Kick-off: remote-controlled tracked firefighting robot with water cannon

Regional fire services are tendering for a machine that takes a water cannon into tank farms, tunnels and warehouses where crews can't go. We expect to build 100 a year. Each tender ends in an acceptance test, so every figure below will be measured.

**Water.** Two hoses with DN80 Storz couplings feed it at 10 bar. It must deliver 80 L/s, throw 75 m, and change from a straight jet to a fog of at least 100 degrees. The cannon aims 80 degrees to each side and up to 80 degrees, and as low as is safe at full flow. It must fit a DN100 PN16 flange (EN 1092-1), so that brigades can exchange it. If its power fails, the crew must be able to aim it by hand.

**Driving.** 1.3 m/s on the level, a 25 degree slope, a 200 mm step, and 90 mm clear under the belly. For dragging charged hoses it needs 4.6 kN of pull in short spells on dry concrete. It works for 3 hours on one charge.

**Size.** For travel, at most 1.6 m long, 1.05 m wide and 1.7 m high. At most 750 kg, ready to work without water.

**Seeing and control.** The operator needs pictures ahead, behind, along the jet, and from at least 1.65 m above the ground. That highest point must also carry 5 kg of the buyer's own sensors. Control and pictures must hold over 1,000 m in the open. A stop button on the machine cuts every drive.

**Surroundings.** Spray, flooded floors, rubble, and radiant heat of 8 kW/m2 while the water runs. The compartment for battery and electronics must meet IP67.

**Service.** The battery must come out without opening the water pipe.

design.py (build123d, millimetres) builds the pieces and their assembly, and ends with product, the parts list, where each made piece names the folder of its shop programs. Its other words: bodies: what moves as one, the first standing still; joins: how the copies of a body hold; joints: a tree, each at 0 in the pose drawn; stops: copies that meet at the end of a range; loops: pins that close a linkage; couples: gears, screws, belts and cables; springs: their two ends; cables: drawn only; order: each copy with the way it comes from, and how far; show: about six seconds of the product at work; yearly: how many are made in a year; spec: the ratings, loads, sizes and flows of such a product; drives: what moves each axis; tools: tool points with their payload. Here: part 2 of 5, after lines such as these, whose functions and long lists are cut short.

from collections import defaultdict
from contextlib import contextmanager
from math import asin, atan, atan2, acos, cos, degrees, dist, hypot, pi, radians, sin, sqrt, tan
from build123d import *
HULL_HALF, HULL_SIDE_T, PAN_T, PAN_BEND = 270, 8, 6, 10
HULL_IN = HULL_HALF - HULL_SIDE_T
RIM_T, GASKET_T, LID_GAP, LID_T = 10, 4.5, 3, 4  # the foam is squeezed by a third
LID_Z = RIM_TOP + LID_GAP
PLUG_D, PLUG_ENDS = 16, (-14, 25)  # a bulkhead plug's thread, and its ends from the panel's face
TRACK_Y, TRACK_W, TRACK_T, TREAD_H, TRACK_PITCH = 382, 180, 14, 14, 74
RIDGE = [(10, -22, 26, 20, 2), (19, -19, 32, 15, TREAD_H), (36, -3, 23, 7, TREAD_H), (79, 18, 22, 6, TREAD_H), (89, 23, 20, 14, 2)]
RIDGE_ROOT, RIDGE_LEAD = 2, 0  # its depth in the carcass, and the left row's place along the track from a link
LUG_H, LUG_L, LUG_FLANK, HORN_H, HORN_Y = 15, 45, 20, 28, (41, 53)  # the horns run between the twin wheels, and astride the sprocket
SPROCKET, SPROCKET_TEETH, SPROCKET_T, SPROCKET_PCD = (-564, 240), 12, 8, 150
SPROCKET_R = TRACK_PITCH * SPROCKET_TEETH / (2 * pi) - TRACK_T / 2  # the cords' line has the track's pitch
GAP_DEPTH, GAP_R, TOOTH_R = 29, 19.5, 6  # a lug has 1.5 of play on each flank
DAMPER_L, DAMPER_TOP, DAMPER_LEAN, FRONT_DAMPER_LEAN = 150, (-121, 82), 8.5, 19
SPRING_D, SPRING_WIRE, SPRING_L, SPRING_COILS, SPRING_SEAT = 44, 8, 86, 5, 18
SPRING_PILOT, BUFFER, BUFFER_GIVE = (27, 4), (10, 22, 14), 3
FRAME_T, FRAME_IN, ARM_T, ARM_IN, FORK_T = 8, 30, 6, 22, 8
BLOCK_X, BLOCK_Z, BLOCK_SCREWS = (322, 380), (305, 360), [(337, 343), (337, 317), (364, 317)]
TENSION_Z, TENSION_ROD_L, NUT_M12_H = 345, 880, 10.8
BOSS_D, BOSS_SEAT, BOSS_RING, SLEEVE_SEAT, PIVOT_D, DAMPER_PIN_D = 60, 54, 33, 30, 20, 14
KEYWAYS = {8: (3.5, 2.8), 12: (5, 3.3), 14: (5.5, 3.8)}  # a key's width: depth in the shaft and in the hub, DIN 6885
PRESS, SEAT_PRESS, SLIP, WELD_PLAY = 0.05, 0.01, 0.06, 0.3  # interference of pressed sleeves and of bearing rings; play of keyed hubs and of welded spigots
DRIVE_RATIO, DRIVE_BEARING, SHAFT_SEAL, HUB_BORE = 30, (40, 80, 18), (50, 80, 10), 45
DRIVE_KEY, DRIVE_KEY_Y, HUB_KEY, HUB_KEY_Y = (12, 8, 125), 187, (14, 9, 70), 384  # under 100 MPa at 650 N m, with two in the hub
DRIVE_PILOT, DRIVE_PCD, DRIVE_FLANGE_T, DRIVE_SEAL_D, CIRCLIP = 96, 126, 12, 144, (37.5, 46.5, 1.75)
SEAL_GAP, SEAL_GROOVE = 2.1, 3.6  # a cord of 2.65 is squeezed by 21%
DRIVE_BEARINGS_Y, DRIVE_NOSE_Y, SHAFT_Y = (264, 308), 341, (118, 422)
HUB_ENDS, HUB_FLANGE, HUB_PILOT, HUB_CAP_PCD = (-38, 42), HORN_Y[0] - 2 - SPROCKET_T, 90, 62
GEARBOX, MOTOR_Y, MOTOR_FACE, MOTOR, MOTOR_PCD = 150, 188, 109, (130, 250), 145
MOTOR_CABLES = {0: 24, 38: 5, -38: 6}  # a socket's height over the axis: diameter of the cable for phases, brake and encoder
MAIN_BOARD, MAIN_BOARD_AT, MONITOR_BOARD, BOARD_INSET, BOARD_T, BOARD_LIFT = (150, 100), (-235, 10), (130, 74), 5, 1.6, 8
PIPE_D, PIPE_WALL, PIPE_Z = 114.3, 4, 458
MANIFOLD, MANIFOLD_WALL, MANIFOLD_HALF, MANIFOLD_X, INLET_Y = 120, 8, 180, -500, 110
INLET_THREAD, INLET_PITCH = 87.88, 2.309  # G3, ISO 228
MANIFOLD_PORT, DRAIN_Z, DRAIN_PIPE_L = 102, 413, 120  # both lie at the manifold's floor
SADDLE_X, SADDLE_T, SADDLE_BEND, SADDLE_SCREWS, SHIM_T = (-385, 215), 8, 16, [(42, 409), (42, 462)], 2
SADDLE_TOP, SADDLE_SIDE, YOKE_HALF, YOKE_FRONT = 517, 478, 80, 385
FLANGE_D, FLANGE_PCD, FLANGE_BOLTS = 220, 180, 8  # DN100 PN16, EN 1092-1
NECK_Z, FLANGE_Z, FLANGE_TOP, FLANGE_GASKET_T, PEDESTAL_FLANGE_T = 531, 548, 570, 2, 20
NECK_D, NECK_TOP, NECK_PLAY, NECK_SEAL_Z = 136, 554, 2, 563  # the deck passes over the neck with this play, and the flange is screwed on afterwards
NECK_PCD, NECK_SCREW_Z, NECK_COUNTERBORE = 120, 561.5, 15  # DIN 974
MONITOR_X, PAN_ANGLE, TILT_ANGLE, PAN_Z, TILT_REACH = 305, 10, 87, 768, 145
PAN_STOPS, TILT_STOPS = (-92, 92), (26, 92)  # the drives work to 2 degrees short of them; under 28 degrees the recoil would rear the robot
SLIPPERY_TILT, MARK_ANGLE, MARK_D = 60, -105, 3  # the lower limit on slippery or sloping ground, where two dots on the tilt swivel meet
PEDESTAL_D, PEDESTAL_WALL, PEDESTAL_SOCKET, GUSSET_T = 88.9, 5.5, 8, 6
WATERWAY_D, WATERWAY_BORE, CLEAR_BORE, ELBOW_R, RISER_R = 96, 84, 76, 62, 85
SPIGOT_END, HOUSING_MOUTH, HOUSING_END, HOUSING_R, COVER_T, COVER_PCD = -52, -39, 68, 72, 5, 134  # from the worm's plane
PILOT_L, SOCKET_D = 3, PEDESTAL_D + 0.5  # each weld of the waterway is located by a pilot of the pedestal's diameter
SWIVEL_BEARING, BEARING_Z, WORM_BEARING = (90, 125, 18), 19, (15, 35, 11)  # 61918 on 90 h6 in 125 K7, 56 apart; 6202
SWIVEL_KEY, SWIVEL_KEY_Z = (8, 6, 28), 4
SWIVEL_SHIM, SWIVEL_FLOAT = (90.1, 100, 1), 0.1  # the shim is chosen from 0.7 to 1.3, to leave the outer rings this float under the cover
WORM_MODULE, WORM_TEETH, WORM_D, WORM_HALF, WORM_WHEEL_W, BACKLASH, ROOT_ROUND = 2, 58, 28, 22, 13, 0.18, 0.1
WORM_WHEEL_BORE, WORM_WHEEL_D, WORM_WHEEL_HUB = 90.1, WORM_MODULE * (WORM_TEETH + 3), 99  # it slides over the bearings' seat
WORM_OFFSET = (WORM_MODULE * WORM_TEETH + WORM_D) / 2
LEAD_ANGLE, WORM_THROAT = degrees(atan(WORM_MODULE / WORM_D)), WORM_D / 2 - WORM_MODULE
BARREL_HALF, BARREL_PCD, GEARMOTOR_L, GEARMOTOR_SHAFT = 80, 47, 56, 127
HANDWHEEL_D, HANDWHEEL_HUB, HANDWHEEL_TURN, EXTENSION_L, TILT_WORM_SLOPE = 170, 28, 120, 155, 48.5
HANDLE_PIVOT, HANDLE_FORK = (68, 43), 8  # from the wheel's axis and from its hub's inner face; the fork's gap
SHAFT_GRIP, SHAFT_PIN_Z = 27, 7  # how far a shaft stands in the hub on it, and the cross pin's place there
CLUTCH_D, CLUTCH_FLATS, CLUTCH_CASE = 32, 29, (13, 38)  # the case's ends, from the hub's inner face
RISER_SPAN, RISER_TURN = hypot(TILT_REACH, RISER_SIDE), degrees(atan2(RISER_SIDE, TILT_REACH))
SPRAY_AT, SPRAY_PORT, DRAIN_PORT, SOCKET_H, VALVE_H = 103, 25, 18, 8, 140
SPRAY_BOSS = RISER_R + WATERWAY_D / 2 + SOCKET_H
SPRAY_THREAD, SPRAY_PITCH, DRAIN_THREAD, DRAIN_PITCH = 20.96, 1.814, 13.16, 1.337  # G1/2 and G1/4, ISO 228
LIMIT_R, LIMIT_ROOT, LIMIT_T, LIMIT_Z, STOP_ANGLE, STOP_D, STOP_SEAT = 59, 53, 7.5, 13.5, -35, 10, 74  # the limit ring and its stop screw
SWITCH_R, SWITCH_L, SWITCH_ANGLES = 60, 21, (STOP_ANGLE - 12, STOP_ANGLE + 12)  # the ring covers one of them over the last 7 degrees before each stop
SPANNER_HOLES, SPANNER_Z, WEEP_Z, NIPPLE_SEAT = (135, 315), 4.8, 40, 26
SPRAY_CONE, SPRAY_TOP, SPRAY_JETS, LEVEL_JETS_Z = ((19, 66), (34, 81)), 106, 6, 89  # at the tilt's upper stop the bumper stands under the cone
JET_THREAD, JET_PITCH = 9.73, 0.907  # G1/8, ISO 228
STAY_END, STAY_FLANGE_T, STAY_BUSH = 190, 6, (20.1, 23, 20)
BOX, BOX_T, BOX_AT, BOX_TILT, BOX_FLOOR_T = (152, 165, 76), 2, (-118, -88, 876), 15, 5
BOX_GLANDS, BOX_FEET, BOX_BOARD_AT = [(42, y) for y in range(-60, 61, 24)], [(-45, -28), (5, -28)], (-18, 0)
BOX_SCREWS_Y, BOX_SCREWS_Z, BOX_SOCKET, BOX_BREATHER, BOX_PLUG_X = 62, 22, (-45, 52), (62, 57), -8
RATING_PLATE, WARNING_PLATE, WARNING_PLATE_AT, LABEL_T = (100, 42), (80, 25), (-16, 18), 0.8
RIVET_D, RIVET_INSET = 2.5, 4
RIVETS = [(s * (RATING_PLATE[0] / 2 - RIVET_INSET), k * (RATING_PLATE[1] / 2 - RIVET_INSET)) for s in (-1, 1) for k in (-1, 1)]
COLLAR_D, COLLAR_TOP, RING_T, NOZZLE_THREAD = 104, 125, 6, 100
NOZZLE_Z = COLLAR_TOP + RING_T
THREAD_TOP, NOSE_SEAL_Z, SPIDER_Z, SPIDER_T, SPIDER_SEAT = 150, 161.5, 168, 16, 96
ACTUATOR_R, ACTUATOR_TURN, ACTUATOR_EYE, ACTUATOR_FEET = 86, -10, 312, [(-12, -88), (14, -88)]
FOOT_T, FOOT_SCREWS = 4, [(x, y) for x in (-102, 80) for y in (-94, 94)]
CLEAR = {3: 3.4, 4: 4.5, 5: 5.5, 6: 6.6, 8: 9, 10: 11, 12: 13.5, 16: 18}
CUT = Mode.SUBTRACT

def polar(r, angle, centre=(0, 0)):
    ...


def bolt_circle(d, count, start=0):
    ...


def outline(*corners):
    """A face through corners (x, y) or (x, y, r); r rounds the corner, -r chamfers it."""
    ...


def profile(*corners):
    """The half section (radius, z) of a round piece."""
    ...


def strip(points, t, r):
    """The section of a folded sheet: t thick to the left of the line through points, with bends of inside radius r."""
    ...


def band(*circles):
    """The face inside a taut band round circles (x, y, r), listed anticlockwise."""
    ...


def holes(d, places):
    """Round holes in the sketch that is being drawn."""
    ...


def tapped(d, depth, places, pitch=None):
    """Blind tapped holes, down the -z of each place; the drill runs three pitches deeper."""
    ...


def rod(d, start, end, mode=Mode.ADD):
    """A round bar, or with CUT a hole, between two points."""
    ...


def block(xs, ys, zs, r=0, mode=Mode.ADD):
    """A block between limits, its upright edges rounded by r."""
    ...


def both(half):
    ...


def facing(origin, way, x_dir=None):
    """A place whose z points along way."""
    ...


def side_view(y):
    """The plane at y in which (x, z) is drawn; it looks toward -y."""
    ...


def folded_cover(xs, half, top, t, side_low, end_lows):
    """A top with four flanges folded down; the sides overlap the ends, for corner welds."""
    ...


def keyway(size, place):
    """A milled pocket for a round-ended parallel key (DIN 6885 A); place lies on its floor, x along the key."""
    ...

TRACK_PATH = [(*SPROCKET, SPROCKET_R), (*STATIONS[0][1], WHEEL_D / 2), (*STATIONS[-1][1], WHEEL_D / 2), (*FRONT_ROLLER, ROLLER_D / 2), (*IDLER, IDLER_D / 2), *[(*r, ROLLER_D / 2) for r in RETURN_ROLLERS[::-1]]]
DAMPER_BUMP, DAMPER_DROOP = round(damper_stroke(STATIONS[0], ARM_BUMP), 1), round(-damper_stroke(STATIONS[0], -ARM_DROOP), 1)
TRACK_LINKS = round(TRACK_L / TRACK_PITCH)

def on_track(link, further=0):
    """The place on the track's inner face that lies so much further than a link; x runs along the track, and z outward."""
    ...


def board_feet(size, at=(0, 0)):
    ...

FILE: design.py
def make_tension_block():
    with BuildPart() as piece:
        block(BLOCK_X, BLOCK_Z, both(FRAME_IN))
        tapped(8, 14, [facing((x, z, s * FRAME_IN), (0, 0, s)) for x, z in BLOCK_SCREWS for s in (-1, 1)])
        bore = outline((BLOCK_X[0], 0), (BLOCK_X[0], CLEAR[12] / 2), (BLOCK_X[1] - 22, CLEAR[12] / 2), (BLOCK_X[1] - 21.55, 6), (BLOCK_X[1], 6), (BLOCK_X[1], 0))  # M12 at the front
        revolve(Pos(0, TENSION_Z, 0) * bore, Axis((0, TENSION_Z, 0), (1, 0, 0)), mode=CUT)
    return piece.part


def make_damper_spring():
    rise = SPRING_L - SPRING_WIRE
    with BuildPart() as spring:
        with BuildLine() as coil:
            Helix(rise / SPRING_COILS, rise, (SPRING_D - SPRING_WIRE) / 2, center=(0, 0, SPRING_WIRE / 2))
        with BuildSketch(Plane(coil.line @ 0, z_dir=coil.line % 0)):
            Circle(SPRING_WIRE / 2)
        sweep(is_frenet=True)
    return spring.part


# A damper is drawn from its top pin, which lies along y, down -z.
# A wheel carries 530 to 700 N parked, and at most 1850 N under the full recoil, 15 up; it meets the buffer at 2500 N, 23 up, and the buffer takes a blow of 4500 N.
PISTON_Z, BUFFER_Z = -95, -SPRING_SEAT - SPRING_PILOT[1] - BUFFER[2]


def make_damper_rod():
    pilot, stem, neck = SPRING_PILOT[0] / 2, BUFFER[0] / 2, -SPRING_SEAT - SPRING_PILOT[1]
    with BuildPart() as piece:
        revolve(profile((0, 0), (9, 0), (9, -SPRING_SEAT + 4), (SPRING_D / 2, -SPRING_SEAT + 4), (SPRING_D / 2, -SPRING_SEAT), (pilot, -SPRING_SEAT), (pilot, neck), (stem, neck), (stem, PISTON_Z), (9, PISTON_Z), (9, PISTON_Z - 8), (0, PISTON_Z - 8)), Axis.Z)
        rod(22, (0, -FRAME_IN + 0.3, 0), (0, FRAME_IN - 0.3, 0))
        rod(DAMPER_PIN_D, (0, -FRAME_IN, 0), (0, FRAME_IN, 0), CUT)
    return piece.part


def make_damper_buffer():
    """The arm's bump stop: it leads a blow from the damper's body straight into the top eye, past the rod."""
    return make_ring(*BUFFER)


def make_damper_body():
    """The spring stands on a notched setting ring; the piston stays off the floor."""
    seat, mouth, pilot = -SPRING_SEAT - SPRING_L, BUFFER_Z - DAMPER_BUMP, SPRING_PILOT[0] / 2
    top, floor = PISTON_Z + DAMPER_DROOP, PISTON_Z - 8 - DAMPER_BUMP - BUFFER_GIVE
    with BuildPart() as piece:
        revolve(profile((0, -DAMPER_L), (10, -DAMPER_L), (10, -DAMPER_L + 14), (12, -DAMPER_L + 16), (12, seat - 6), (SPRING_D / 2, seat - 6), (SPRING_D / 2, seat), (pilot, seat), (pilot, seat + SPRING_PILOT[1]), (12, seat + SPRING_PILOT[1]),
                        (12, mouth, -1), (5.05, mouth), (5.05, top), (9.05, top), (9.05, floor), (0, floor)), Axis.Z)
        with BuildSketch(Plane.XY.offset(seat)):
            with PolarLocations(SPRING_D / 2, 6, 30):
                Rectangle(5, 5)
        extrude(amount=-6, mode=CUT)
        rod(22, (0, -ARM_IN + 0.3, -DAMPER_L), (0, ARM_IN - 0.3, -DAMPER_L))
        rod(DAMPER_PIN_D, (0, -ARM_IN, -DAMPER_L), (0, ARM_IN, -DAMPER_L), CUT)
    return piece.part


def frustum(foot, top, z0, z1):
    """A rubber block between two rectangles (x0, x1, y0, y1)."""
    return Solid.make_loft([Wire.make_polygon([(r[0], r[2], z), (r[1], r[2], z), (r[1], r[3], z), (r[0], r[3], z)]) for r, z in ((foot, z0), (top, z1))], ruled=True)


def tread_ridge(link, side):
    """A slim ridge that sweeps back from the middle to one edge, and bends with the track."""
    sections = []
    for y, back, foot, crest, high in RIDGE:
        corners = [(-foot / 2, -RIDGE_ROOT), (foot / 2, -RIDGE_ROOT), (crest / 2, high), (-crest / 2, high)]
        sections.append(Wire.make_polygon([(on_track(link, RIDGE_LEAD + back + along) * Pos(0, side * y, TRACK_T + up)).position for along, up in corners]))
    return Solid.make_loft(sections, ruled=True)


def make_track():
    """Drawn in side view; each link has a staggered pair of slanted ridges outside, and inside a steel drive lug between two guide horns."""
    (inner, outer), slope = HORN_Y, tan(radians(LUG_FLANK))
    root, tip = LUG_L / 2 + 4 * slope, LUG_L / 2 - LUG_H * slope
    horn = frustum((*both(LUG_L / 2), inner, outer), (-7, 7, inner + 3, outer - 3), 4, -HORN_H)
    lug = frustum((*both(root), *both(inner + 4)), (*both(tip), *both(inner + 4)), 4, -LUG_H) + horn + Rot(0, 0, 180) * horn
    with BuildPart() as track:
        with BuildSketch():
            add(band(*[(x, z, r + TRACK_T) for x, z, r in TRACK_PATH]))
            add(band(*TRACK_PATH), mode=CUT)
        extrude(amount=TRACK_W / 2, both=True)
        add([piece for link in range(TRACK_LINKS) for piece in (tread_ridge(link, 1), tread_ridge(link + 0.5, -1), on_track(link) * lug)])
    return track.part


# ======== Track drive; z is the distance from the robot's middle, x points to the keys
def make_sprocket_disc():
    """The flanks of its gaps are parallel to the lugs'; the round floors let mud out."""
    pitch, apex = 360 / SPROCKET_TEETH, SPROCKET_R - GAP_DEPTH + GAP_R - GAP_R / sin(radians(LUG_FLANK))
    gap = outline((apex, 0, GAP_R), *[polar(SPROCKET_R, a, (apex, 0)) for a in both(LUG_FLANK)])
    with BuildPart() as disc:
        with BuildSketch() as face:
            Circle(SPROCKET_R)
            with PolarLocations(0, SPROCKET_TEETH, pitch / 2):
                add(gap, mode=CUT)
            fillet([v for v in face.vertices() if hypot(v.X, v.Y) > SPROCKET_R - 0.01 and abs(v.Y) > 0.01], TOOTH_R)
            holes(HUB_PILOT + 0.3, [(0, 0)])
            holes(CLEAR[10], bolt_circle(SPROCKET_PCD, 6))
            with PolarLocations(93, 6, pitch):
                SlotOverall(28, 12, rotation=90, mode=CUT)
        extrude(amount=SPROCKET_T)
    return disc.part


def make_sprocket_hub():
    """Drawn from the middle of the track; it lies wholly outside the shaft's seal."""
    bore, pilot, (inner, outer) = HUB_BORE / 2, HUB_PILOT / 2, HUB_ENDS
    with BuildPart() as hub:
        revolve(profile((bore, inner, -0.5), (pilot, inner, -1), (pilot, -HUB_FLANGE), (86, -HUB_FLANGE, -1), (86, HUB_FLANGE, -1), (pilot, HUB_FLANGE), (pilot, outer, -1), (bore, outer, -1)), Axis.Z)
        block(both(bore + KEYWAYS[HUB_KEY[0]][1]), both(HUB_KEY[0] / 2), HUB_ENDS, mode=CUT)
        tapped(10, 20, [facing((x, y, s * HUB_FLANGE), (0, 0, s)) for x, y in bolt_circle(SPROCKET_PCD, 6) for s in (-1, 1)])
        tapped(6, 14, [Pos(x, y, outer) for x, y in bolt_circle(HUB_CAP_PCD, 4, 45)])
    return hub.part


def make_hub_cap():
    with BuildPart() as cap:
        with BuildSketch():
            Circle(40)
            holes(CLEAR[12], [(0, 0)])
            holes(CLEAR[6], bolt_circle(HUB_CAP_PCD, 4, 45))
        extrude(amount=ARM_T)
    return cap.part


SEAL_LAND_Y = DRIVE_BEARINGS_Y[1] + DRIVE_BEARING[2], TRACK_Y + HUB_ENDS[0]


def key_seat(size, d, z, side=1):
    """The floor of the keyway in a shaft of diameter d, on its +x or -x side."""
    return facing((side * (d / 2 - KEYWAYS[size[0]][0]), 0, z), (side, 0, 0), (0, 0, 1))


def make_drive_shaft(stock=0):
    """The lip seal runs on its collar, which is hardened and ground; until then stock is left on it. Collar and circlip hold it between the bearings."""
    r, a, (b, c) = DRIVE_BEARING[0] / 2, DRIVE_BEARINGS_Y[0], SEAL_LAND_Y
    seat, end, land, hub = r + SEAT_PRESS / 2, r - SLIP / 2, SHAFT_SEAL[0] / 2 + stock, (HUB_BORE - SLIP) / 2
    groove = [(end, a - CIRCLIP[2] - 0.1), (CIRCLIP[0] / 2, a - CIRCLIP[2] - 0.1), (CIRCLIP[0] / 2, a), (end, a)]  # DIN 471
    with BuildPart() as shaft:
        revolve(profile((0, SHAFT_Y[0]), (end, SHAFT_Y[0], -1), *groove, (seat, a + 1), (seat, b), (land, b, -1 - stock), (land, c), (hub, c), (hub, SHAFT_Y[1], -1), (0, SHAFT_Y[1])), Axis.Z)
        keyway(DRIVE_KEY, key_seat(DRIVE_KEY, 2 * r, DRIVE_KEY_Y))
        for side in (-1, 1):
            keyway(HUB_KEY, key_seat(HUB_KEY, HUB_BORE, HUB_KEY_Y, side))
        tapped(12, 28, [Pos(0, 0, SHAFT_Y[1])])
    return shaft.part


def drive_housing_blank():
    seat, (a, b), pilot, face = (DRIVE_BEARING[1] - SEAT_PRESS) / 2, DRIVE_BEARINGS_Y, DRIVE_PILOT / 2 - 0.03, HULL_HALF + DRIVE_FLANGE_T
    with BuildPart() as blank:
        revolve(profile((seat, HULL_IN + 0.5, -0.8), (pilot, HULL_IN + 0.5, -0.6), (pilot, HULL_HALF), (80, HULL_HALF), (80, face, -1), (50, face), (50, DRIVE_NOSE_Y, -2), (seat, DRIVE_NOSE_Y, -1), (seat, b), (35.5, b), (35.5, a + DRIVE_BEARING[2]), (seat, a + DRIVE_BEARING[2])), Axis.Z)
    return blank.part


def make_drive_housing():
    """The O-ring's groove lies outside the screws."""
    inner = DRIVE_SEAL_D / 2
    with BuildPart() as housing:
        add(drive_housing_blank())
        revolve(profile((inner, HULL_HALF), (inner + SEAL_GROOVE, HULL_HALF), (inner + SEAL_GROOVE, HULL_HALF + SEAL_GAP), (inner, HULL_HALF + SEAL_GAP)), Axis.Z, mode=CUT)
        for x, y in bolt_circle(DRIVE_PCD, 6, 30):
            rod(CLEAR[10], (x, y, HULL_HALF), (x, y, HULL_HALF + DRIVE_FLANGE_T), CUT)
    return housing.part


# The gearbox is drawn about its output axis, z = 0 on the axis of the motor, which lies along +x.
GEARBOX_HALF = HULL_IN - MOTOR_Y


def make_gearbox_case():
    with BuildPart() as case:
        block(both(GEARBOX / 2), both(GEARBOX / 2), both(GEARBOX_HALF), 16)
        rod(118, (GEARBOX / 2, 0, 0), (MOTOR_FACE - 14, 0, 0))
        extrude(Plane.YZ.offset(MOTOR_FACE) * outline(*[(*polar(MOTOR[0] / sqrt(2), 45 + 90 * k), 8) for k in range(4)]), 14, dir=(-1, 0, 0))
        rod(50.2, (0, 0, -GEARBOX_HALF), (0, 0, GEARBOX_HALF), CUT)
        rod(68.2, (0, 0, 29.9), (0, 0, 50.1), CUT)
        rod(28, (20, 0, 0), (MOTOR_FACE, 0, 0), CUT)
        rod(34.2, (30.8, 0, 0), (MOTOR_FACE - 7.8, 0, 0), CUT)
        rod(110, (MOTOR_FACE - 5, 0, 0), (MOTOR_FACE, 0, 0), CUT)
        for x, y in bolt_circle(DRIVE_PCD, 6, 30):
            for s in (-1, 1):
                rod(10, (x, y, s * GEARBOX_HALF), (x, y, s * (GEARBOX_HALF - 22)), CUT)
        for y, z in bolt_circle(MOTOR_PCD, 4, 45):
            rod(8, (MOTOR_FACE - 14, y, z), (MOTOR_FACE, y, z), CUT)
    return case.part


def make_gearbox_output():
    """The hollow shaft with its fixed bearing; the drive shaft floats in it on its key."""
    r, ends = DRIVE_BEARING[0] / 2, (MOTOR_Y - GEARBOX_HALF, HULL_IN - 1)
    with BuildPart() as output:
        revolve(profile((r, ends[0]), (25, ends[0]), (25, MOTOR_Y + 30), (34, MOTOR_Y + 30), (34, MOTOR_Y + 50), (25, MOTOR_Y + 50), (25, ends[1]), (r, ends[1], -1)), Axis.Z)
        block((0, r + KEYWAYS[DRIVE_KEY[0]][1]), both(DRIVE_KEY[0] / 2), ends, mode=CUT)
    return output.part


def make_gearbox_input():
    with BuildPart() as pinion:
        revolve(profile((0, 26), (10, 26), (10, 31), (17, 31), (17, MOTOR_FACE - 8), (11, MOTOR_FACE - 8), (11, MOTOR_FACE - 52), (0, MOTOR_FACE - 52)), Axis.Z)
        block((0, 13.8), both(3), (MOTOR_FACE - 52, MOTOR_FACE), mode=CUT)
    return pinion.part


def make_motor_stator():
    """z = 0 is the flange's face, the body lies along +z; brake and encoder are under the rear cover."""
    with BuildPart() as stator:
        block(both(MOTOR[0] / 2), both(MOTOR[0] / 2), (0, 12), 8)
        extrude(Pos(0, 0, 12) * outline(*[(*polar(MOTOR[0] / sqrt(2), 45 + 90 * k), -39) for k in range(4)]), MOTOR[1] - 72, dir=(0, 0, 1))
        revolve(profile((0, MOTOR[1] - 60), (58, MOTOR[1] - 60), (58, MOTOR[1], 6), (0, MOTOR[1])), Axis.Z)
        rod(109.95, (0, 0, -4), (0, 0, 0))
        rod(22.2, (0, 0, -4), (0, 0, 30), CUT)
        rod(71, (0, 0, 29), (0, 0, 171), CUT)
        for x, y in bolt_circle(MOTOR_PCD, 4, 45):
            rod(CLEAR[8], (x, y, 0), (x, y, 12), CUT)
        for x, d in MOTOR_CABLES.items():
            rod(d + 12, (x, 0, MOTOR[1]), (x, 0, MOTOR[1] + 14))
    return stator.part


def make_motor_rotor():
    with BuildPart() as rotor:
        revolve(profile((0, -50), (11, -50, -0.8), (11, 29.2), (35, 29.2), (35, 170.8), (0, 170.8)), Axis.Z)
        block((0, 13.5), both(3), (-46, -10))  # key 6 x 6
    return rotor.part


# ======== Pipework, in the duct between the hull's lids and the deck
def make_manifold():
    """Square tube along y, the inlets at -x."""
    with BuildPart() as manifold:
        with BuildSketch(Plane.XZ):
            RectangleRounded(MANIFOLD, MANIFOLD, 10)
            RectangleRounded(MANIFOLD - 2 * MANIFOLD_WALL, MANIFOLD - 2 * MANIFOLD_WALL, 10 - MANIFOLD_WALL, mode=CUT)
        extrude(amount=MANIFOLD_HALF, both=True)
        rod(MANIFOLD_PORT, (0, 0, 0), (MANIFOLD, 0, 0), CUT)
        rod(DRAIN_THREAD, (0, 0, DRAIN_Z - PIPE_Z), (-MANIFOLD, 0, DRAIN_Z - PIPE_Z), CUT)  # G1/4
        for y in both(INLET_Y):
            rod(84, (0, y, 0), (-MANIFOLD, y, 0), CUT)
    return manifold.part


def make_manifold_end():
    with BuildPart() as end:
        with BuildSketch():
            RectangleRounded(MANIFOLD - 6, MANIFOLD - 6, 7)
        extrude(amount=MANIFOLD_WALL)
    return end.part


def make_inlet_stub():
    r = INLET_THREAD / 2
    with BuildPart() as stub:
        revolve(profile((CLEAR_BORE / 2, -5), (41.8, -5, -0.8), (41.8, 0), (46, 0), (46, 28), (r - 2, 28), (r - 2, 33), (r, 33), (r, 50, -2), (CLEAR_BORE / 2, 50)), Axis.Z)
    return stub.part


def mitred_pipe(length):
    """From z = 0 to a mitre through z = length, its long side at +x."""
    with BuildPart() as pipe:
        with BuildSketch():
            Circle(PIPE_D / 2)
            Circle(PIPE_D / 2 - PIPE_WALL, mode=CUT)
        extrude(amount=length + PIPE_D)
        split(bisect_by=Plane((0, 0, length), z_dir=(1, 0, -1)))
    return pipe.part


MAIN_PIPE_L, RISER_PIPE_L = MONITOR_X - MANIFOLD_X - MANIFOLD / 2, NECK_Z + PILOT_L - PIPE_Z


def make_main_pipe():
    return mitred_pipe(MAIN_PIPE_L)


def make_riser_pipe():
    return mitred_pipe(RISER_PIPE_L)


SADDLE_LOW, SADDLE_HALF = LID_Z + LID_T + 4, HULL_IN - SHIM_T


def make_cross_member():
    """Welded to the riser; carries the monitor's weight and recoil to the hull's sides."""
    crown = outline((-YOKE_HALF - 20, SADDLE_SIDE), (YOKE_HALF + 20, SADDLE_SIDE), (YOKE_HALF, SADDLE_TOP), (-YOKE_HALF, SADDLE_TOP))
    with BuildPart() as member:
        extrude(Pos(0, 0, SADDLE_LOW) * strip([(60, SADDLE_HALF), (0, SADDLE_HALF), (0, -SADDLE_HALF), (60, -SADDLE_HALF)], SADDLE_T, SADDLE_BEND), SADDLE_SIDE - SADDLE_LOW, dir=(0, 0, 1))
        extrude(Plane.YZ * crown, SADDLE_T, dir=(1, 0, 0))
        for x, z in SADDLE_SCREWS:
            rod(CLEAR[8], (x, -HULL_IN, z), (x, HULL_IN, z), CUT)
    return member.part


def make_saddle():
    with BuildPart() as saddle:
        add(make_cross_member())
        with BuildSketch(Plane.YZ):
            with Locations((0, PIPE_Z + PIPE_D)):
                SlotCenterToCenter(2 * PIPE_D, PIPE_D + 0.2, rotation=90)
        extrude(amount=SADDLE_T, mode=CUT)
    return saddle.part


def make_yoke():
    """Welded round the riser, on the cross member and across the front saddle's horns, so that the mitre carries no bending."""
    with BuildPart() as yoke:
        with BuildSketch():
            add(outline(*[(x, y, 6) for x, y in ((SADDLE_X[1] - 6, -YOKE_HALF), (YOKE_FRONT, -YOKE_HALF), (YOKE_FRONT, YOKE_HALF), (SADDLE_X[1] - 6, YOKE_HALF))]))
            holes(PIPE_D + WELD_PLAY, [(MONITOR_X, 0)])
        extrude(amount=SADDLE_T)
    return yoke.part


def make_saddle_shim():
    """Pushed in between a leg and the hull; the thickness is chosen from 1 to 3 to fill the gap."""
    (x, low), (_, high) = SADDLE_SCREWS
    with BuildPart() as shim:
        with BuildSketch():
            with Locations((x, (low + high) / 2)):
                RectangleRounded(30, high - low + 26, 3)
            holes(CLEAR[8] + 1, SADDLE_SCREWS)
        extrude(amount=SHIM_T)
    return shim.part


NECK_SCREWS = bolt_circle(NECK_PCD, FLANGE_BOLTS)


def make_riser_neck():
    """Welded on the riser. Its nose centres the deck flange, and seals in it like a swivel's spigot."""
    socket, land, top = (PIPE_D + WELD_PLAY) / 2, (SEAL_D - WELD_PLAY) / 2, FLANGE_TOP - 0.5
    nose = [(land, NECK_TOP), *o_ring_groove(land, SEAL_D / 2 - SEAL_GAP, NECK_SEAL_Z), (land, top, -1), (CLEAR_BORE / 2, top)]
    with BuildPart() as neck:
        revolve(profile((socket, NECK_Z, -0.8), (NECK_D / 2, NECK_Z, -1), (NECK_D / 2, NECK_TOP, -1), *nose, (CLEAR_BORE / 2, NECK_TOP), (PIPE_D / 2 - PIPE_WALL, NECK_Z + PILOT_L), (socket, NECK_Z + PILOT_L)), Axis.Z)
        tapped(8, 14, [Pos(x, y, NECK_TOP) for x, y in NECK_SCREWS])
    return neck.part


def make_deck_flange():
    """Eight M8 under the gasket hold it on the neck; recoil and pressure put 3.8 kN on the worst of them."""
    recess = NECK_D / 2 + 0.5
    with BuildPart() as flange:
        revolve(profile((recess, FLANGE_Z, -1), (FLANGE_D / 2, FLANGE_Z, -1.5), (FLANGE_D / 2, FLANGE_TOP, -1.5), (SEAL_D / 2, FLANGE_TOP), (SEAL_D / 2, NECK_TOP + 3), (SEAL_D / 2 + 1, NECK_TOP), (recess, NECK_TOP)), Axis.Z)
        with Locations(*[(x, y, FLANGE_TOP) for x, y in bolt_circle(FLANGE_PCD, FLANGE_BOLTS, 22.5)]):
            Hole(8)  # M16
        with Locations(*[(x, y, FLANGE_TOP) for x, y in NECK_SCREWS]):
            CounterBoreHole(CLEAR[8] / 2, NECK_COUNTERBORE / 2, FLANGE_TOP - NECK_SCREW_Z)
    return flange.part


def make_flange_gasket():
    with BuildPart() as gasket:
        with BuildSketch():
            Circle(FLANGE_D / 2 - 2)
            holes(CLEAR_BORE + 4, [(0, 0)])
            holes(CLEAR[16], bolt_circle(FLANGE_PCD, FLANGE_BOLTS, 22.5))
        extrude(amount=FLANGE_GASKET_T)
    return gasket.part


# ======== Monitor
PEDESTAL_Z = FLANGE_TOP + FLANGE_GASKET_T

PEDESTAL_L = PAN_Z + SPIGOT_END + PILOT_L - (PEDESTAL_Z + PEDESTAL_FLANGE_T - PEDESTAL_SOCKET)


def make_pedestal_flange():
    top, socket = PEDESTAL_FLANGE_T, PEDESTAL_D / 2 + 0.15
    with BuildPart() as flange:
        revolve(profile((CLEAR_BORE / 2, 0), (FLANGE_D / 2, 0, -1.5), (FLANGE_D / 2, top, -1.5), (socket, top, -1), (socket, top - PEDESTAL_SOCKET), (CLEAR_BORE / 2, top - PEDESTAL_SOCKET)), Axis.Z)
        with Locations(*[(x, y, top) for x, y in bolt_circle(FLANGE_PCD, FLANGE_BOLTS, 22.5)]):
            Hole(CLEAR[16] / 2)
    return flange.part


def make_pedestal_tube():
    with BuildPart() as tube:
        with BuildSketch():
            Circle(PEDESTAL_D / 2)
            Circle(PEDESTAL_D / 2 - PEDESTAL_WALL, mode=CUT)
        extrude(amount=PEDESTAL_L)
    return tube.part


def make_gusset():
    with BuildPart() as gusset:
        extrude(outline((0, 0, -6), (26, 0), (26, 8), (7, 56), (0, 56)), GUSSET_T)
    return gusset.part


# The swivels are drawn about the worm's plane, z toward the housing's neck, the worm along y at -x.
RING_NUT_Z, RING_NUT_T, SEAL_Z, SEAL_D, SPIGOT_NOSE = BEARING_Z + SWIVEL_BEARING[2], 8, 54, 86, 59.5
LIMIT_RING_Z = BEARING_Z - SWIVEL_SHIM[2] - LIMIT_T
COVER_SCREWS = bolt_circle(COVER_PCD, 6, 45)  # none over the worm, or under the nozzle


def housing_bores(stock=0):
    """The bearings' seat and the seal's bore are finished after welding; until then stock is left in them."""
    seat, seal, nut = (SWIVEL_BEARING[1] - SEAT_PRESS) / 2, SEAL_D / 2, RING_NUT_Z + RING_NUT_T + 2
    return [(seat + 0.5, HOUSING_MOUTH), (seat - stock, HOUSING_MOUTH + 0.5 + stock), (seat - stock, RING_NUT_Z), (54, RING_NUT_Z), (54, nut), (seal + 1, nut), (seal - stock, nut + 2 + 2 * stock), (seal - stock, SPIGOT_NOSE + 1), (40, SPIGOT_NOSE + 1)]


def weld_socket_end(bore, z, way):
    """The section of an end that takes a pilot, from the bore to the bevelled outside; way is 1 if it faces +z."""
    return [(bore / 2, z - way * PILOT_L), (SOCKET_D / 2, z - way * PILOT_L), (SOCKET_D / 2, z), (WATERWAY_D / 2, z, -2)]


def o_ring_groove(land, root, z):
    return [(land, z - SEAL_GROOVE / 2), (root, z - SEAL_GROOVE / 2), (root, z + SEAL_GROOVE / 2), (land, z + SEAL_GROOVE / 2)]


SWIVEL_KEYWAY = (*SWIVEL_KEY[:2], SWIVEL_KEY[2] + SWIVEL_KEY[0])  # the key's ends are square


def make_swivel_spigot(stock=0):
    """The bearings' seat is ground after welding; until then stock is left on it."""
    r, land, top = SWIVEL_BEARING[0] / 2, (SEAL_D - WELD_PLAY) / 2, RING_NUT_Z + RING_NUT_T + 1
    relief = [(r + stock, RING_NUT_Z - 2.5), (r - 1.2, RING_NUT_Z - 2.5), (r - 1.2, RING_NUT_Z + 0.5), (r, RING_NUT_Z + 0.5)]  # of the M90 x 1.5 thread
    with BuildPart() as spigot:
        revolve(profile(*weld_socket_end(CLEAR_BORE, SPIGOT_END, -1), (WATERWAY_D / 2, -RING_NUT_Z), (r + stock, -RING_NUT_Z), *relief, (r, top, -1.2), (land, top),
                        *o_ring_groove(land, SEAL_D / 2 - SEAL_GAP, SEAL_Z), (land, SPIGOT_NOSE, -1), (CLEAR_BORE / 2, SPIGOT_NOSE)), Axis.Z)
        keyway(SWIVEL_KEYWAY, key_seat(SWIVEL_KEY, 2 * r, SWIVEL_KEY_Z))
        mark, z = MARK_ANGLE + SLIPPERY_TILT - TILT_ANGLE, SPIGOT_END + 5  # only the tilt's is used
        rod(MARK_D, (*polar(WATERWAY_D / 2 + 1, mark), z), (*polar(WATERWAY_D / 2 - 1, mark), z), CUT)
    return spigot.part


def make_swivel_key():
    with BuildPart() as key:
        block(both(SWIVEL_KEY[2] / 2), both(SWIVEL_KEY[0] / 2), (0, SWIVEL_KEY[1]))
    return key.part


def make_ring_nut():
    with BuildPart() as nut:
        revolve(profile((SWIVEL_BEARING[0] / 2, 0, -1), (51.5, 0, -2), (51.5, RING_NUT_T, -0.5), (SWIVEL_BEARING[0] / 2, RING_NUT_T, -1)), Axis.Z)
        for a in SPANNER_HOLES:
            rod(4, (*polar(52, a), SPANNER_Z), (*polar(48.5, a), SPANNER_Z), CUT)
    return nut.part


def limit_ring(stops, drawn, stock):
    """Keyed beside the worm wheel. The housing's stop screw stands in its window, and meets one end of it at each stop.
    It is part of the bearings' stack, so both faces are ground; until then stock is left on them."""
    low, high = (STOP_ANGLE + stop - drawn for stop in stops)
    with BuildPart() as ring:
        with BuildSketch(Plane.XY.offset(-stock)):
            Circle(LIMIT_R)
            add(outline((0, 0), *[polar(2 * LIMIT_R, low + (high - low) * k / 4) for k in range(5)]), mode=CUT)
            for end in (low, high):
                with PolarLocations(LIMIT_R, 1, end):
                    Rectangle(2 * STOP_D, STOP_D, mode=CUT)
            Circle(LIMIT_ROOT)
            holes(WORM_WHEEL_BORE + 0.2, [(0, 0)])
            with Locations((WORM_WHEEL_BORE / 2, 0)):
                Rectangle(2 * KEYWAYS[SWIVEL_KEY[0]][1], SWIVEL_KEY[0] + 0.2, mode=CUT)
        extrude(amount=LIMIT_T + 2 * stock)
    return ring.part


def make_pan_limit_ring(stock=0):
    return limit_ring(PAN_STOPS, PAN_ANGLE, stock)


def make_tilt_limit_ring(stock=0):
    return limit_ring(TILT_STOPS, TILT_ANGLE, stock)


def make_swivel_cover():
    """Its pilot stops short of the outer ring, so that its bolts can't load the balls; it takes the water's thrust once the float is used."""
    pilot, bore, outside, nose = SWIVEL_BEARING[1] / 2 - 0.03, WATERWAY_D / 2 + 0.3, HOUSING_MOUTH - COVER_T, -RING_NUT_Z - SWIVEL_FLOAT
    with BuildPart() as cover:
        revolve(profile((bore, outside), (HOUSING_R, outside, -1.5), (HOUSING_R, HOUSING_MOUTH), (pilot, HOUSING_MOUTH), (pilot, nose, -0.5), (57, nose), (57, HOUSING_MOUTH), (bore, HOUSING_MOUTH)), Axis.Z)
        for x, y in COVER_SCREWS:
            rod(CLEAR[5], (x, y, outside), (x, y, HOUSING_MOUTH), CUT)
        mark = polar(WATERWAY_D / 2 + 5, MARK_ANGLE)
        rod(MARK_D, (*mark, outside - 1), (*mark, outside + 1), CUT)
    return cover.part


def on_housing(r, angle, z=LIMIT_Z):
    """A place whose z points out from the swivel's axis."""
    return facing((*polar(r, angle), z), (*polar(1, angle), 0))


NIPPLE = on_housing(WORM_OFFSET + NIPPLE_SEAT, 180, 0)
WEEP = on_housing(HOUSING_R, 180 - TILT_WORM_SLOPE, WEEP_Z)  # lets a leak out before it reaches the bearings; it is at the bottom of the tilt swivel


def swivel_casting():
    """The housing's outside: stepped body, the worm's barrel, and the bosses for stop screw and grease nipple."""
    end, r = BARREL_HALF, WATERWAY_D / 2
    steps = [(HOUSING_R, 26, 6), (68.5, 30, 6), (68.5, 43, 4), (60, 46, 2), (60, 52, 4), (50, 55, 2), (50, 62, 2), (r, 64, 2)]
    with BuildPart() as casting:
        revolve(profile((0, HOUSING_MOUTH), (HOUSING_R, HOUSING_MOUTH), *steps, (r, HOUSING_END, -2), (0, HOUSING_END)), Axis.Z)
        barrel = outline((0, -end), (30, -end), (30, -BARREL_HALF + 16, 2), (21.5, -BARREL_HALF + 24, 4), (21.5, BARREL_HALF - 24, 4), (30, BARREL_HALF - 16, 2), (30, end), (0, end))
        revolve(Pos(-WORM_OFFSET, 0, 0) * barrel, Axis((-WORM_OFFSET, 0, 0), (0, 1, 0)))
        fillet(casting.edges().filter_by(GeomType.BSPLINE), 3)
        extrude(Rot(0, 0, STOP_ANGLE) * Plane.YZ.offset(STOP_SEAT).location * outline((-STOP_D, 0), (STOP_D, 0), (STOP_D, LIMIT_Z + STOP_D, 9), (-STOP_D, LIMIT_Z + STOP_D, 9)), STOP_D, dir=(*polar(-1, STOP_ANGLE), 0))
        rod(12, (-WORM_OFFSET, 0, 0), NIPPLE.position)
    return casting.part


def make_swivel_housing():
    with BuildPart() as housing:
        add(swivel_casting())
        revolve(profile((0, HOUSING_MOUTH), *housing_bores(), *weld_socket_end(80, HOUSING_END, 1)[:3], (0, HOUSING_END)), Axis.Z, mode=CUT)
        rod(WORM_BEARING[1] - SEAT_PRESS, (-WORM_OFFSET, -BARREL_HALF, 0), (-WORM_OFFSET, BARREL_HALF, 0), CUT)  # 35 N7
        tapped(5, 13, [facing((x, y, HOUSING_MOUTH), (0, 0, -1)) for x, y in COVER_SCREWS])
        tapped(5, 11, [facing((x - WORM_OFFSET, s * BARREL_HALF, z), (0, s, 0)) for x, z in bolt_circle(BARREL_PCD, 4, 45) for s in (-1, 1)])
        for d, mouth in ((STOP_D, on_housing(STOP_SEAT, STOP_ANGLE)), *[(8, on_housing(HOUSING_R, a)) for a in SWITCH_ANGLES], (6, NIPPLE), (3, WEEP)):  # M10, M8 x 1, M6, plain
            rod(d, mouth.position, (mouth * Pos(0, 0, -20)).position, CUT)
    return housing.part


def worm_wheel_blank(throat=True):
    bore, hub, rim, half = WORM_WHEEL_BORE / 2, WORM_WHEEL_HUB / 2, WORM_WHEEL_D / 2, WORM_WHEEL_W / 2
    with BuildPart() as blank:
        revolve(profile((bore, -BEARING_Z, -0.5), (hub, -BEARING_Z), (hub, -half), (rim, -half), (rim, half), (hub, half), (hub, LIMIT_RING_Z), (bore, LIMIT_RING_Z, -0.5)), Axis.Z)
        if throat:
            Torus(WORM_OFFSET, WORM_THROAT, mode=CUT)
    return blank.part


def worm_section(z):
    """At the height z the worm is a rack. Its pressure angle, the width of its tooth on the pitch line, and the wheel's root under it."""
    r = hypot(WORM_D / 2, z)
    slope = tan(radians(20))
    return atan(slope * WORM_D / 2 / r), pi * WORM_MODULE / 2 + BACKLASH - 2 * (r - WORM_D / 2) * slope, WORM_OFFSET - sqrt((WORM_D / 2 + 1.25 * WORM_MODULE) ** 2 - z ** 2)


def tooth_gap(z):
    """The gap that this rack rolls out of the wheel, at +x; the lead sets it aside, and makes one flank steeper than the other."""
    (angle, width, root), pitch_r, rise = worm_section(z), WORM_MODULE * WORM_TEETH / 2, WORM_MODULE / 2
    radii, flanks = (root + ROOT_ROUND, (root + WORM_WHEEL_D / 2) / 2, WORM_WHEEL_D / 2 + 0.3), []
    for s in (-1, 1):
        base = pitch_r * cos(atan(tan(angle) + s * rise * z / hypot(WORM_D / 2, z) ** 2))
        involute = lambda r: tan(acos(base / r)) - acos(base / r)
        turns = [rise * atan2(z, WORM_D / 2) / pitch_r + s * (width / 2 / pitch_r + involute(r) - involute(pitch_r)) for r in radii]
        flanks.append([(*polar(r, degrees(turn)), z) for r, turn in zip(radii, turns)][::-s])
    (up, down), floor = flanks, (*polar(root, degrees(rise * atan2(z, WORM_D / 2) / pitch_r)), z)
    return Wire([Edge.make_three_point_arc(*up), Edge.make_line(up[2], down[0]), Edge.make_three_point_arc(*down), Edge.make_three_point_arc(down[2], floor, up[0])])


def make_worm_wheel():
    """Throated, and hobbed with a copy of its worm, so that the teeth bear on lines: 250 MPa on two of them at 70 N m. A tooth gap faces -x."""
    gap = Solid.make_loft([tooth_gap((WORM_WHEEL_W / 2 + 0.5) * k / 3) for k in range(-3, 4)])
    with BuildPart() as gear:
        add(worm_wheel_blank())
        with PolarLocations(0, WORM_TEETH):
            add(gap, mode=CUT)
        block((0, WORM_WHEEL_BORE / 2 + KEYWAYS[SWIVEL_KEY[0]][1]), both(SWIVEL_KEY[0] / 2), both(BEARING_Z), mode=CUT)
    return gear.part


WORM_STUB, WORM_FLAT, WORM_GAP = 100, 4.5, 1.4
WORM_LEAD, WORM_ROOT, WORM_TIP = pi * WORM_MODULE, WORM_D / 2 - 1.25 * WORM_MODULE, WORM_D / 2 + WORM_MODULE - 0.1
WORM_SEAT = BARREL_HALF - 5 - WORM_BEARING[2], BARREL_HALF - 5


def worm_blank(stock=0):
    """The journals are ground after hardening; until then stock is left on them."""
    seat, (shoulder, end) = (WORM_BEARING[0] + SEAT_PRESS) / 2 + stock, WORM_SEAT
    with BuildPart() as blank:
        revolve(profile((0, -end), (seat, -end, -0.5 - stock), (seat, -shoulder), (10, -shoulder), (10, -WORM_HALF), (WORM_TIP, -WORM_HALF, -3), (WORM_TIP, WORM_HALF, -3), (10, WORM_HALF), (10, shoulder), (seat, shoulder), (seat, end, -0.5 - stock), (5.98, end), (5.98, WORM_STUB, -0.5), (0, WORM_STUB)), Axis.Z)
    return blank.part


def make_worm():
    """Hardened and polished. One start, right-handed; at z = 0 the thread faces +x. The flat at +z takes the gearmotor."""
    rim = WORM_GAP / 2 + (WORM_TIP + 1 - WORM_ROOT) * tan(radians(20))
    groove = Solid.sweep(profile((WORM_ROOT, -WORM_GAP / 2), (WORM_TIP + 1, -rim), (WORM_TIP + 1, rim), (WORM_ROOT, WORM_GAP / 2)), Wire([Edge.make_helix(WORM_LEAD, WORM_LEAD, WORM_ROOT)]), is_frenet=True)
    with BuildPart() as worm:
        add(worm_blank())
        for k in range(-5, 4):
            add(Pos(0, 0, (k + 0.5) * WORM_LEAD) * groove, mode=CUT)
        block((WORM_FLAT, 8), both(8), (BARREL_HALF, WORM_STUB), mode=CUT)
    return worm.part


def make_worm_cap():
    with BuildPart() as cap:
        revolve(profile((0, -2), (15, -2), (15, -4.9), (17.47, -4.9, -0.5), (17.47, 0), (30, 0), (30, 6, -1.5), (0, 6)), Axis.Z)  # 0.1 of end float
        with Locations(*[(x, y, 6) for x, y in bolt_circle(BARREL_PCD, 4, 45)]):
            Hole(CLEAR[5] / 2)
    return cap.part


def make_gearmotor_case():
    """z runs out along the worm from the barrel's face; the motor lies along +x."""
    with BuildPart() as case:
        revolve(profile((15, -5), (17.47, -5), (17.47, 0), (38, 0, 4), (38, GEARMOTOR_L, 4), (6.1, GEARMOTOR_L), (6.1, GEARMOTOR_L - 6), (12.6, GEARMOTOR_L - 6), (12.6, -1), (15, -1)), Axis.Z)
        revolve(Pos(0, 0, 31) * outline((24, 0), (24, 22), (42, 26), (42, 35, 1), (48, 35, 1), (48, 34), (166, 34), (167, 33), (168, 34), (184, 34, 6), (184, 0)), Axis((0, 0, 31), (1, 0, 0)))
        with Locations(*[(x, y, GEARMOTOR_L) for x, y in bolt_circle(BARREL_PCD, 4, 45)]):
            Hole(CLEAR[5] / 2)
    return case.part


def pin_hole(hub_z):
    """For the cross pin of a hub whose inner face is at hub_z."""
    rod(4, (0, -12, hub_z + SHAFT_PIN_Z), (0, 12, hub_z + SHAFT_PIN_Z), CUT)


def make_gearmotor_output():
    with BuildPart() as output:
        revolve(profile((0, 0), (12.5, 0), (12.5, GEARMOTOR_L - 6.2), (5.98, GEARMOTOR_L - 6.2), (5.98, GEARMOTOR_SHAFT, -0.5), (0, GEARMOTOR_SHAFT)), Axis.Z)
        with BuildSketch():
            Circle(6)
            with Locations((WORM_FLAT + 5.02, 0)):
                Rectangle(10, 20, mode=CUT)
        extrude(amount=WORM_STUB - BARREL_HALF + 1, mode=CUT)
        pin_hole(GEARMOTOR_SHAFT - SHAFT_GRIP)
    return output.part


def make_slip_clutch_hub():
    """It slips at 53 N on the handwheel's rim, so a hand at a stop puts no more than 107 N m on the worm wheel:
    80 MPa in its teeth's roots, 135 at the key, 215 in the stop screw, and 1.9 kN on the worm's bearing."""
    with BuildPart() as hub:
        revolve(profile((6, 0, -0.5), (10, 0, -0.5), (10, 18), (12.5, 18), (12.5, 24), (10, 24), (10, SHAFT_GRIP + 1), (0, SHAFT_GRIP + 1), (0, SHAFT_GRIP + 0.5), (6, SHAFT_GRIP + 0.5)), Axis.Z)
        pin_hole(0)
    return hub.part


def clutch_section(play=0):
    """Two flats drive the handwheel."""
    with BuildSketch() as section:
        Circle((CLUTCH_D + play) / 2)
        Rectangle(2 * CLUTCH_D, CLUTCH_FLATS + play, mode=Mode.INTERSECT)
    return section.sketch


def make_slip_clutch_case():
    low, high = CLUTCH_CASE
    with BuildPart() as case:
        extrude(Pos(0, 0, low) * clutch_section(), high - low)
        rod(20.06, (0, 0, low), (0, 0, SHAFT_GRIP + 1.2), CUT)
        rod(25.2, (0, 0, 18), (0, 0, 24), CUT)
        rod(5, (0, 0, high - 9), (0, 0, high), CUT)
    return case.part


def make_handwheel():
    """Two spokes, and a fork for the handle; z = 0 is the hub's inner face."""
    r, (x, z) = HANDWHEEL_D / 2, HANDLE_PIVOT
    with BuildPart() as handwheel:
        revolve(profile((r - 12, 6, 4), (r, 6, 5), (r, 28, 5), (r - 12, 28, 4)), Axis.Z)
        extrude(Pos(0, 0, 13) * outline((-r + 8, -20), (0, -12), (r - 8, -15), (r - 8, 15), (0, 12), (-r + 8, 20)), 9, dir=(0, 0, 1))
        revolve(profile((0, 0), (20, 0, -1), (20, HANDWHEEL_HUB, 3), (0, HANDWHEEL_HUB)), Axis.Z)
        extrude(Plane.XZ * outline((x - 8, 20), (x + 8, 20), (x + 8, z + 7, 6), (x - 8, z + 7, 6)), 10, both=True)
        block((x - 8, x + 8), both(HANDLE_FORK / 2), (z - 6, z + 7), mode=CUT)
        rod(4, (x, -10, z), (x, 10, z), CUT)
        extrude(clutch_section(SLIP), CLUTCH_CASE[1] - CLUTCH_CASE[0], mode=CUT)
        rod(CLEAR[5], (0, 0, 0), (0, 0, HANDWHEEL_HUB), CUT)
    return handwheel.part


def make_handwheel_handle():
    """Folded down over the hub."""
    x, z = HANDLE_PIVOT
    with BuildPart() as handle:
        revolve(Pos(0, 0, z) * outline((-12, 0), (-12, 10.5, 3), (x - 9, 8, 1), (x - 9, 0)), Axis((0, 0, z), (1, 0, 0)))
        extrude(Plane.XZ * outline((x - 12, z - 6), (x + 6, z - 6, 5), (x + 6, z + 6, 5), (x - 12, z + 6)), HANDLE_FORK / 2 - 0.05, both=True)
        rod(4, (x, -10, z), (x, 10, z), CUT)
    return handle.part


def make_handwheel_shaft():
    """Lengthens the tilt gearmotor's shaft."""
    with BuildPart() as shaft:
        revolve(profile((6, 0, -0.5), (10, 0, -0.5), (10, EXTENSION_L - SHAFT_GRIP, -1), (5.98, EXTENSION_L - SHAFT_GRIP), (5.98, EXTENSION_L, -0.5), (0, EXTENSION_L), (0, 32 + 6 * tan(radians(31))), (6, 32)), Axis.Z)
        for z in (0, EXTENSION_L - SHAFT_GRIP):
            pin_hole(z)
    return shaft.part


def make_handwheel_stay():
    """Carries the long shaft's outer bush, so that a hand's weight stays off the gearmotor's shaft."""
    flange, seat, floor = GEARMOTOR_L + STAY_FLANGE_T, (STAY_BUSH[1] - PRESS) / 2, STAY_END - STAY_BUSH[2]
    with BuildPart() as stay:
        revolve(profile((10.5, GEARMOTOR_L), (30, GEARMOTOR_L), (30, flange, -1), (15, flange, 3), (15, STAY_END, -1), (seat, STAY_END, -0.5), (seat, floor), (10.5, floor)), Axis.Z)
        for x, y in bolt_circle(BARREL_PCD, 4, 45):
            rod(CLEAR[5], (x, y, GEARMOTOR_L), (x, y, flange), CUT)
    return stay.part


def bend_of(d, radius, centre_x, start):
    """A quarter bend in the XZ plane, about (centre_x, 0), going clockwise from the angle start."""
    x, z = polar(radius, start, (centre_x, 0))
    return Solid.revolve(Face(Wire.make_circle(d / 2, Plane((x, 0, z), x_dir=(0, -1, 0), z_dir=(-z, 0, x - centre_x)))), 90, Axis((centre_x, 0, 0), (0, 1, 0)))


def riser_run(d):
    with BuildPart() as run:
        add(bend_of(d, RISER_R, RISER_R, 180))
        add(Solid.make_cylinder(d / 2, RISER_SPAN - 2 * RISER_R, Plane((RISER_R, 0, RISER_R), x_dir=(0, -1, 0), z_dir=(1, 0, 0))))
        add(bend_of(d, RISER_R, RISER_SPAN - RISER_R, 90))
    return run.part


def pilot(at, way):
    """Stands out of a bend's end, into the socket of the piece that is welded to it."""
    with Locations(facing(at, way)):
        add(Solid.revolve(profile((WATERWAY_BORE / 2, 0), (PEDESTAL_D / 2, 0), (PEDESTAL_D / 2, PILOT_L), (WATERWAY_BORE / 2, PILOT_L)), 360, Axis.Z))


def make_riser_bend():
    with BuildPart() as bend:
        add(riser_run(WATERWAY_D))
        add(riser_run(WATERWAY_BORE), mode=CUT)
        for x in (0, RISER_SPAN):
            pilot((x, 0, 0), (0, 0, -1))
        rod(SPRAY_PORT, (SPRAY_AT, 0, RISER_R), (SPRAY_AT, 0, SPRAY_BOSS), CUT)
    return bend.part


# An elbow runs from the origin, heading +z, to (ELBOW_R, 0, ELBOW_R), heading +x.
ELBOW_ENDS = [((0, 0, 0), (0, 0, -1)), ((ELBOW_R, 0, ELBOW_R), (1, 0, 0))]
DRAIN = Pos(ELBOW_R, 0, 0) * Rot(0, 20, 0) * Pos(-ELBOW_R, 0, 0) * Rot(0, 0, -37) * Rot(0, -90, 0) * Pos(0, 0, WATERWAY_D / 2 + SOCKET_H)


def elbow_run(d):
    return bend_of(d, ELBOW_R, ELBOW_R, 180)


def make_outlet_elbow():
    with BuildPart() as elbow:
        add(elbow_run(WATERWAY_D))
        add(elbow_run(WATERWAY_BORE), mode=CUT)
        for end in ELBOW_ENDS:
            pilot(*end)
    return elbow.part


def make_return_elbow():
    with BuildPart() as elbow:
        add(elbow_run(WATERWAY_D))
        add(elbow_run(WATERWAY_BORE), mode=CUT)
        pilot(*ELBOW_ENDS[0])
        rod(SOCKET_D, (ELBOW_R - PILOT_L, 0, ELBOW_R), ELBOW_ENDS[1][0], CUT)
        rod(DRAIN_PORT, (DRAIN * Pos(0, 0, -25)).position, DRAIN.position, CUT)
    return elbow.part


def weld_socket(d, port, thread):
    """Its spigot stands in a port of the waterway; z = 0 is its mouth."""
    with BuildPart() as socket:
        revolve(profile((thread / 2, 0), (d / 2, 0, -1), (d / 2, -SOCKET_H), (port / 2 - 0.1, -SOCKET_H), (port / 2 - 0.1, -SOCKET_H - 6, -0.5), (thread / 2, -SOCKET_H - 6)), Axis.Z)
    return socket.part


def make_curtain_socket():
    return weld_socket(32, SPRAY_PORT, SPRAY_THREAD)


def make_drain_socket():
    return weld_socket(24, DRAIN_PORT, DRAIN_THREAD)


JET_DRILL, JET_TAP, JET_FEED = (8.8, 13), 9, (4, 30)  # diameters and depths
# The nozzles' seats: a ring that looks 45 degrees down, a level ring between them, and one that looks up
JETS = [Rot(0, 0, 360 * k / SPRAY_JETS) * facing((sum(r for r, _ in SPRAY_CONE) / 2, 0, sum(z for _, z in SPRAY_CONE) / 2), (1, 0, -1)) for k in range(SPRAY_JETS)]
JETS += [Rot(0, 0, 360 * (k + 0.5) / SPRAY_JETS) * facing((SPRAY_CONE[1][0], 0, LEVEL_JETS_Z), (1, 0, 0)) for k in range(SPRAY_JETS)] + [Pos(0, 0, SPRAY_TOP)]


def spray_head_blank():
    r, bore_end = SPRAY_THREAD / 2, LEVEL_JETS_Z + 6
    with BuildPart() as blank:
        revolve(profile((6, -14), (r, -14, -1.5), (r, -4), (r - 1.5, -4), (r - 1.5, 0), (19, 0, -1), *SPRAY_CONE, (SPRAY_CONE[1][0], SPRAY_TOP, -2), (0, SPRAY_TOP), (0, bore_end + 6 * tan(radians(31))), (6, bore_end)), Axis.Z)
    return blank.part


def make_spray_head():
    """Its 13 cones of 120 degrees overlap all round, at any pan. The head lies 5 to 55 degrees above the level ring, 0.5 to 0.9 m off,
    and gets 3 to 10 L/min on each m2; 3 carry off 10 kW/m2 with a rise of 48 K."""
    r, (d, depth), (feed, deep), point = JET_THREAD / 2, JET_DRILL, JET_FEED, tan(radians(31)) / 2
    port = profile((0, 1), (r, 1), (r, -JET_TAP), (d / 2, -JET_TAP), (d / 2, -depth), (feed / 2, -depth - (d - feed) * point), (feed / 2, -deep), (0, -deep - feed * point))
    with BuildPart() as head:
        add(spray_head_blank())
        with Locations(*JETS):
            add(Solid.revolve(port, 360, Axis.Z), mode=CUT)
    return head.part


def make_spray_nozzle():
    with BuildPart() as nozzle:
        revolve(profile((0, -7), (JET_THREAD / 2, -7, -0.8), (JET_THREAD / 2, 0), (0, 0)), Axis.Z)
        hexagon(12, 0, 3)
        rod(2.2, (0, 0, -7), (0, 0, 3), CUT)
    return nozzle.part


# The control box is drawn from the middle of its open underside.
def make_box_shell():
    a = BOX[0] / 2
    with BuildPart() as shell:
        folded_cover(both(a), BOX[1] / 2, BOX[2], BOX_T, 0, (0, 0))
        for y in both(BOX_SCREWS_Y):
            rod(CLEAR[4], (-a, y, BOX_SCREWS_Z), (a, y, BOX_SCREWS_Z), CUT)
        for d, at in ((22.5, BOX_SOCKET), (PLUG_D + 0.5, BOX_BREATHER)):
            rod(d, (a - BOX_T, *at), (a, *at), CUT)
        for x, z in RIVETS:
            rod(RIVET_D + 0.2, (x, -BOX[1] / 2, BOX[2] / 2 + z), (x, 0, BOX[2] / 2 + z), CUT)
    return shell.part


def make_box_floor():
    a, b = BOX[0] / 2 - BOX_T - 0.3, BOX[1] / 2 - BOX_T - 0.3
    with BuildPart() as floor:
        extrude(Plane.XZ * strip([(-a, 30), (-a, 0), (a, 0), (a, 30)], BOX_FLOOR_T, 1.5 * BOX_FLOOR_T), b, both=True)
        for y in both(BOX_SCREWS_Y):
            rod(4, (-a, y, BOX_SCREWS_Z), (a, y, BOX_SCREWS_Z), CUT)
        with BuildSketch():
            for d, places in ((16, BOX_GLANDS), (5, BOX_FEET), (3, board_feet(MONITOR_BOARD[::-1], BOX_BOARD_AT))):
                with Locations(*places):
                    Circle(d / 2)
        extrude(amount=BOX_FLOOR_T, mode=CUT)
    return floor.part


BOX_PLACE = Pos(*BOX_AT) * Rot(0, -BOX_TILT, 0)


def make_box_bracket():
    """Drawn in the box's axes; its leg lies on the pan gearmotor's outer face."""
    shaft = (BOX_PLACE.inverse() * Pos(-WORM_OFFSET, -BARREL_HALF - GEARMOTOR_L, PAN_Z)).position
    x0, x1, y = BOX_FEET[0][0] - 20, BOX_FEET[1][0] + 20, shaft.Y - FOOT_T
    with BuildPart() as bracket:
        extrude(Plane.YZ.offset(x0) * strip([(BOX_FEET[0][1] + 14, 0), (y, 0), (y, -30)], FOOT_T, FOOT_T), x1 - x0, dir=(1, 0, 0))
        with BuildSketch(side_view(shaft.Y)):
            add(outline((x0, -30), (shaft.X - 40, shaft.Z - 34, 24), (shaft.X + 34, shaft.Z - 34, 24), (shaft.X + 34, shaft.Z + 34, 20), (x1, -30)))
            holes(16, [(shaft.X, shaft.Z)])
            holes(CLEAR[5], [polar(BARREL_PCD / 2, 45 - BOX_TILT + 90 * k, (shaft.X, shaft.Z)) for k in range(4)])
        extrude(amount=FOOT_T)
        for foot in BOX_FEET:
            rod(CLEAR[5], (*foot, 0), (*foot, -FOOT_T), CUT)
    return bracket.part


def make_rating_plate():
    with BuildPart() as plate:
        with BuildSketch():
            RectangleRounded(*RATING_PLATE, 2)
            holes(RIVET_D + 0.1, RIVETS)
        extrude(amount=LABEL_T)
    return plate.part


def make_warning_plate():
    with BuildPart() as plate:
        with BuildSketch():
            RectangleRounded(*WARNING_PLATE, 2)
        extrude(amount=LABEL_T)
    return plate.part


# ======== Nozzle; z runs along the jet from the tilt axis
def make_outlet_collar():
    r, thread, nose, root = COLLAR_D / 2, NOZZLE_THREAD / 2, SPIDER_SEAT / 2 - 0.08, SPIDER_SEAT / 2 - SEAL_GAP
    relief = [(thread, NOZZLE_Z - 1), (thread - 1.5, NOZZLE_Z - 1), (thread - 1.5, NOZZLE_Z + 3), (thread, NOZZLE_Z + 3)]  # of the M100 x 2 thread
    groove = o_ring_groove(nose, root, NOSE_SEAL_Z)
    with BuildPart() as collar:
        revolve(profile(*weld_socket_end(WATERWAY_BORE, ELBOW_R, -1)[:3], (WATERWAY_D / 2, ELBOW_R), (r + 2, ELBOW_R + 10), (r + 2, ELBOW_R + 26), (r, ELBOW_R + 26), (r, COLLAR_TOP - 12), (r + 2, COLLAR_TOP - 12), (r + 2, COLLAR_TOP), (thread, COLLAR_TOP),
                        *relief, (thread, THREAD_TOP, -1.5), (nose, THREAD_TOP), *groove, (nose, SPIDER_Z - 0.5, -1), (WATERWAY_BORE / 2, SPIDER_Z - 0.5)), Axis.Z)
    return collar.part


def actuator_feet():
    return [polar(hypot(x, y), degrees(atan2(y, x)) + ACTUATOR_TURN) for x, y in ACTUATOR_FEET]
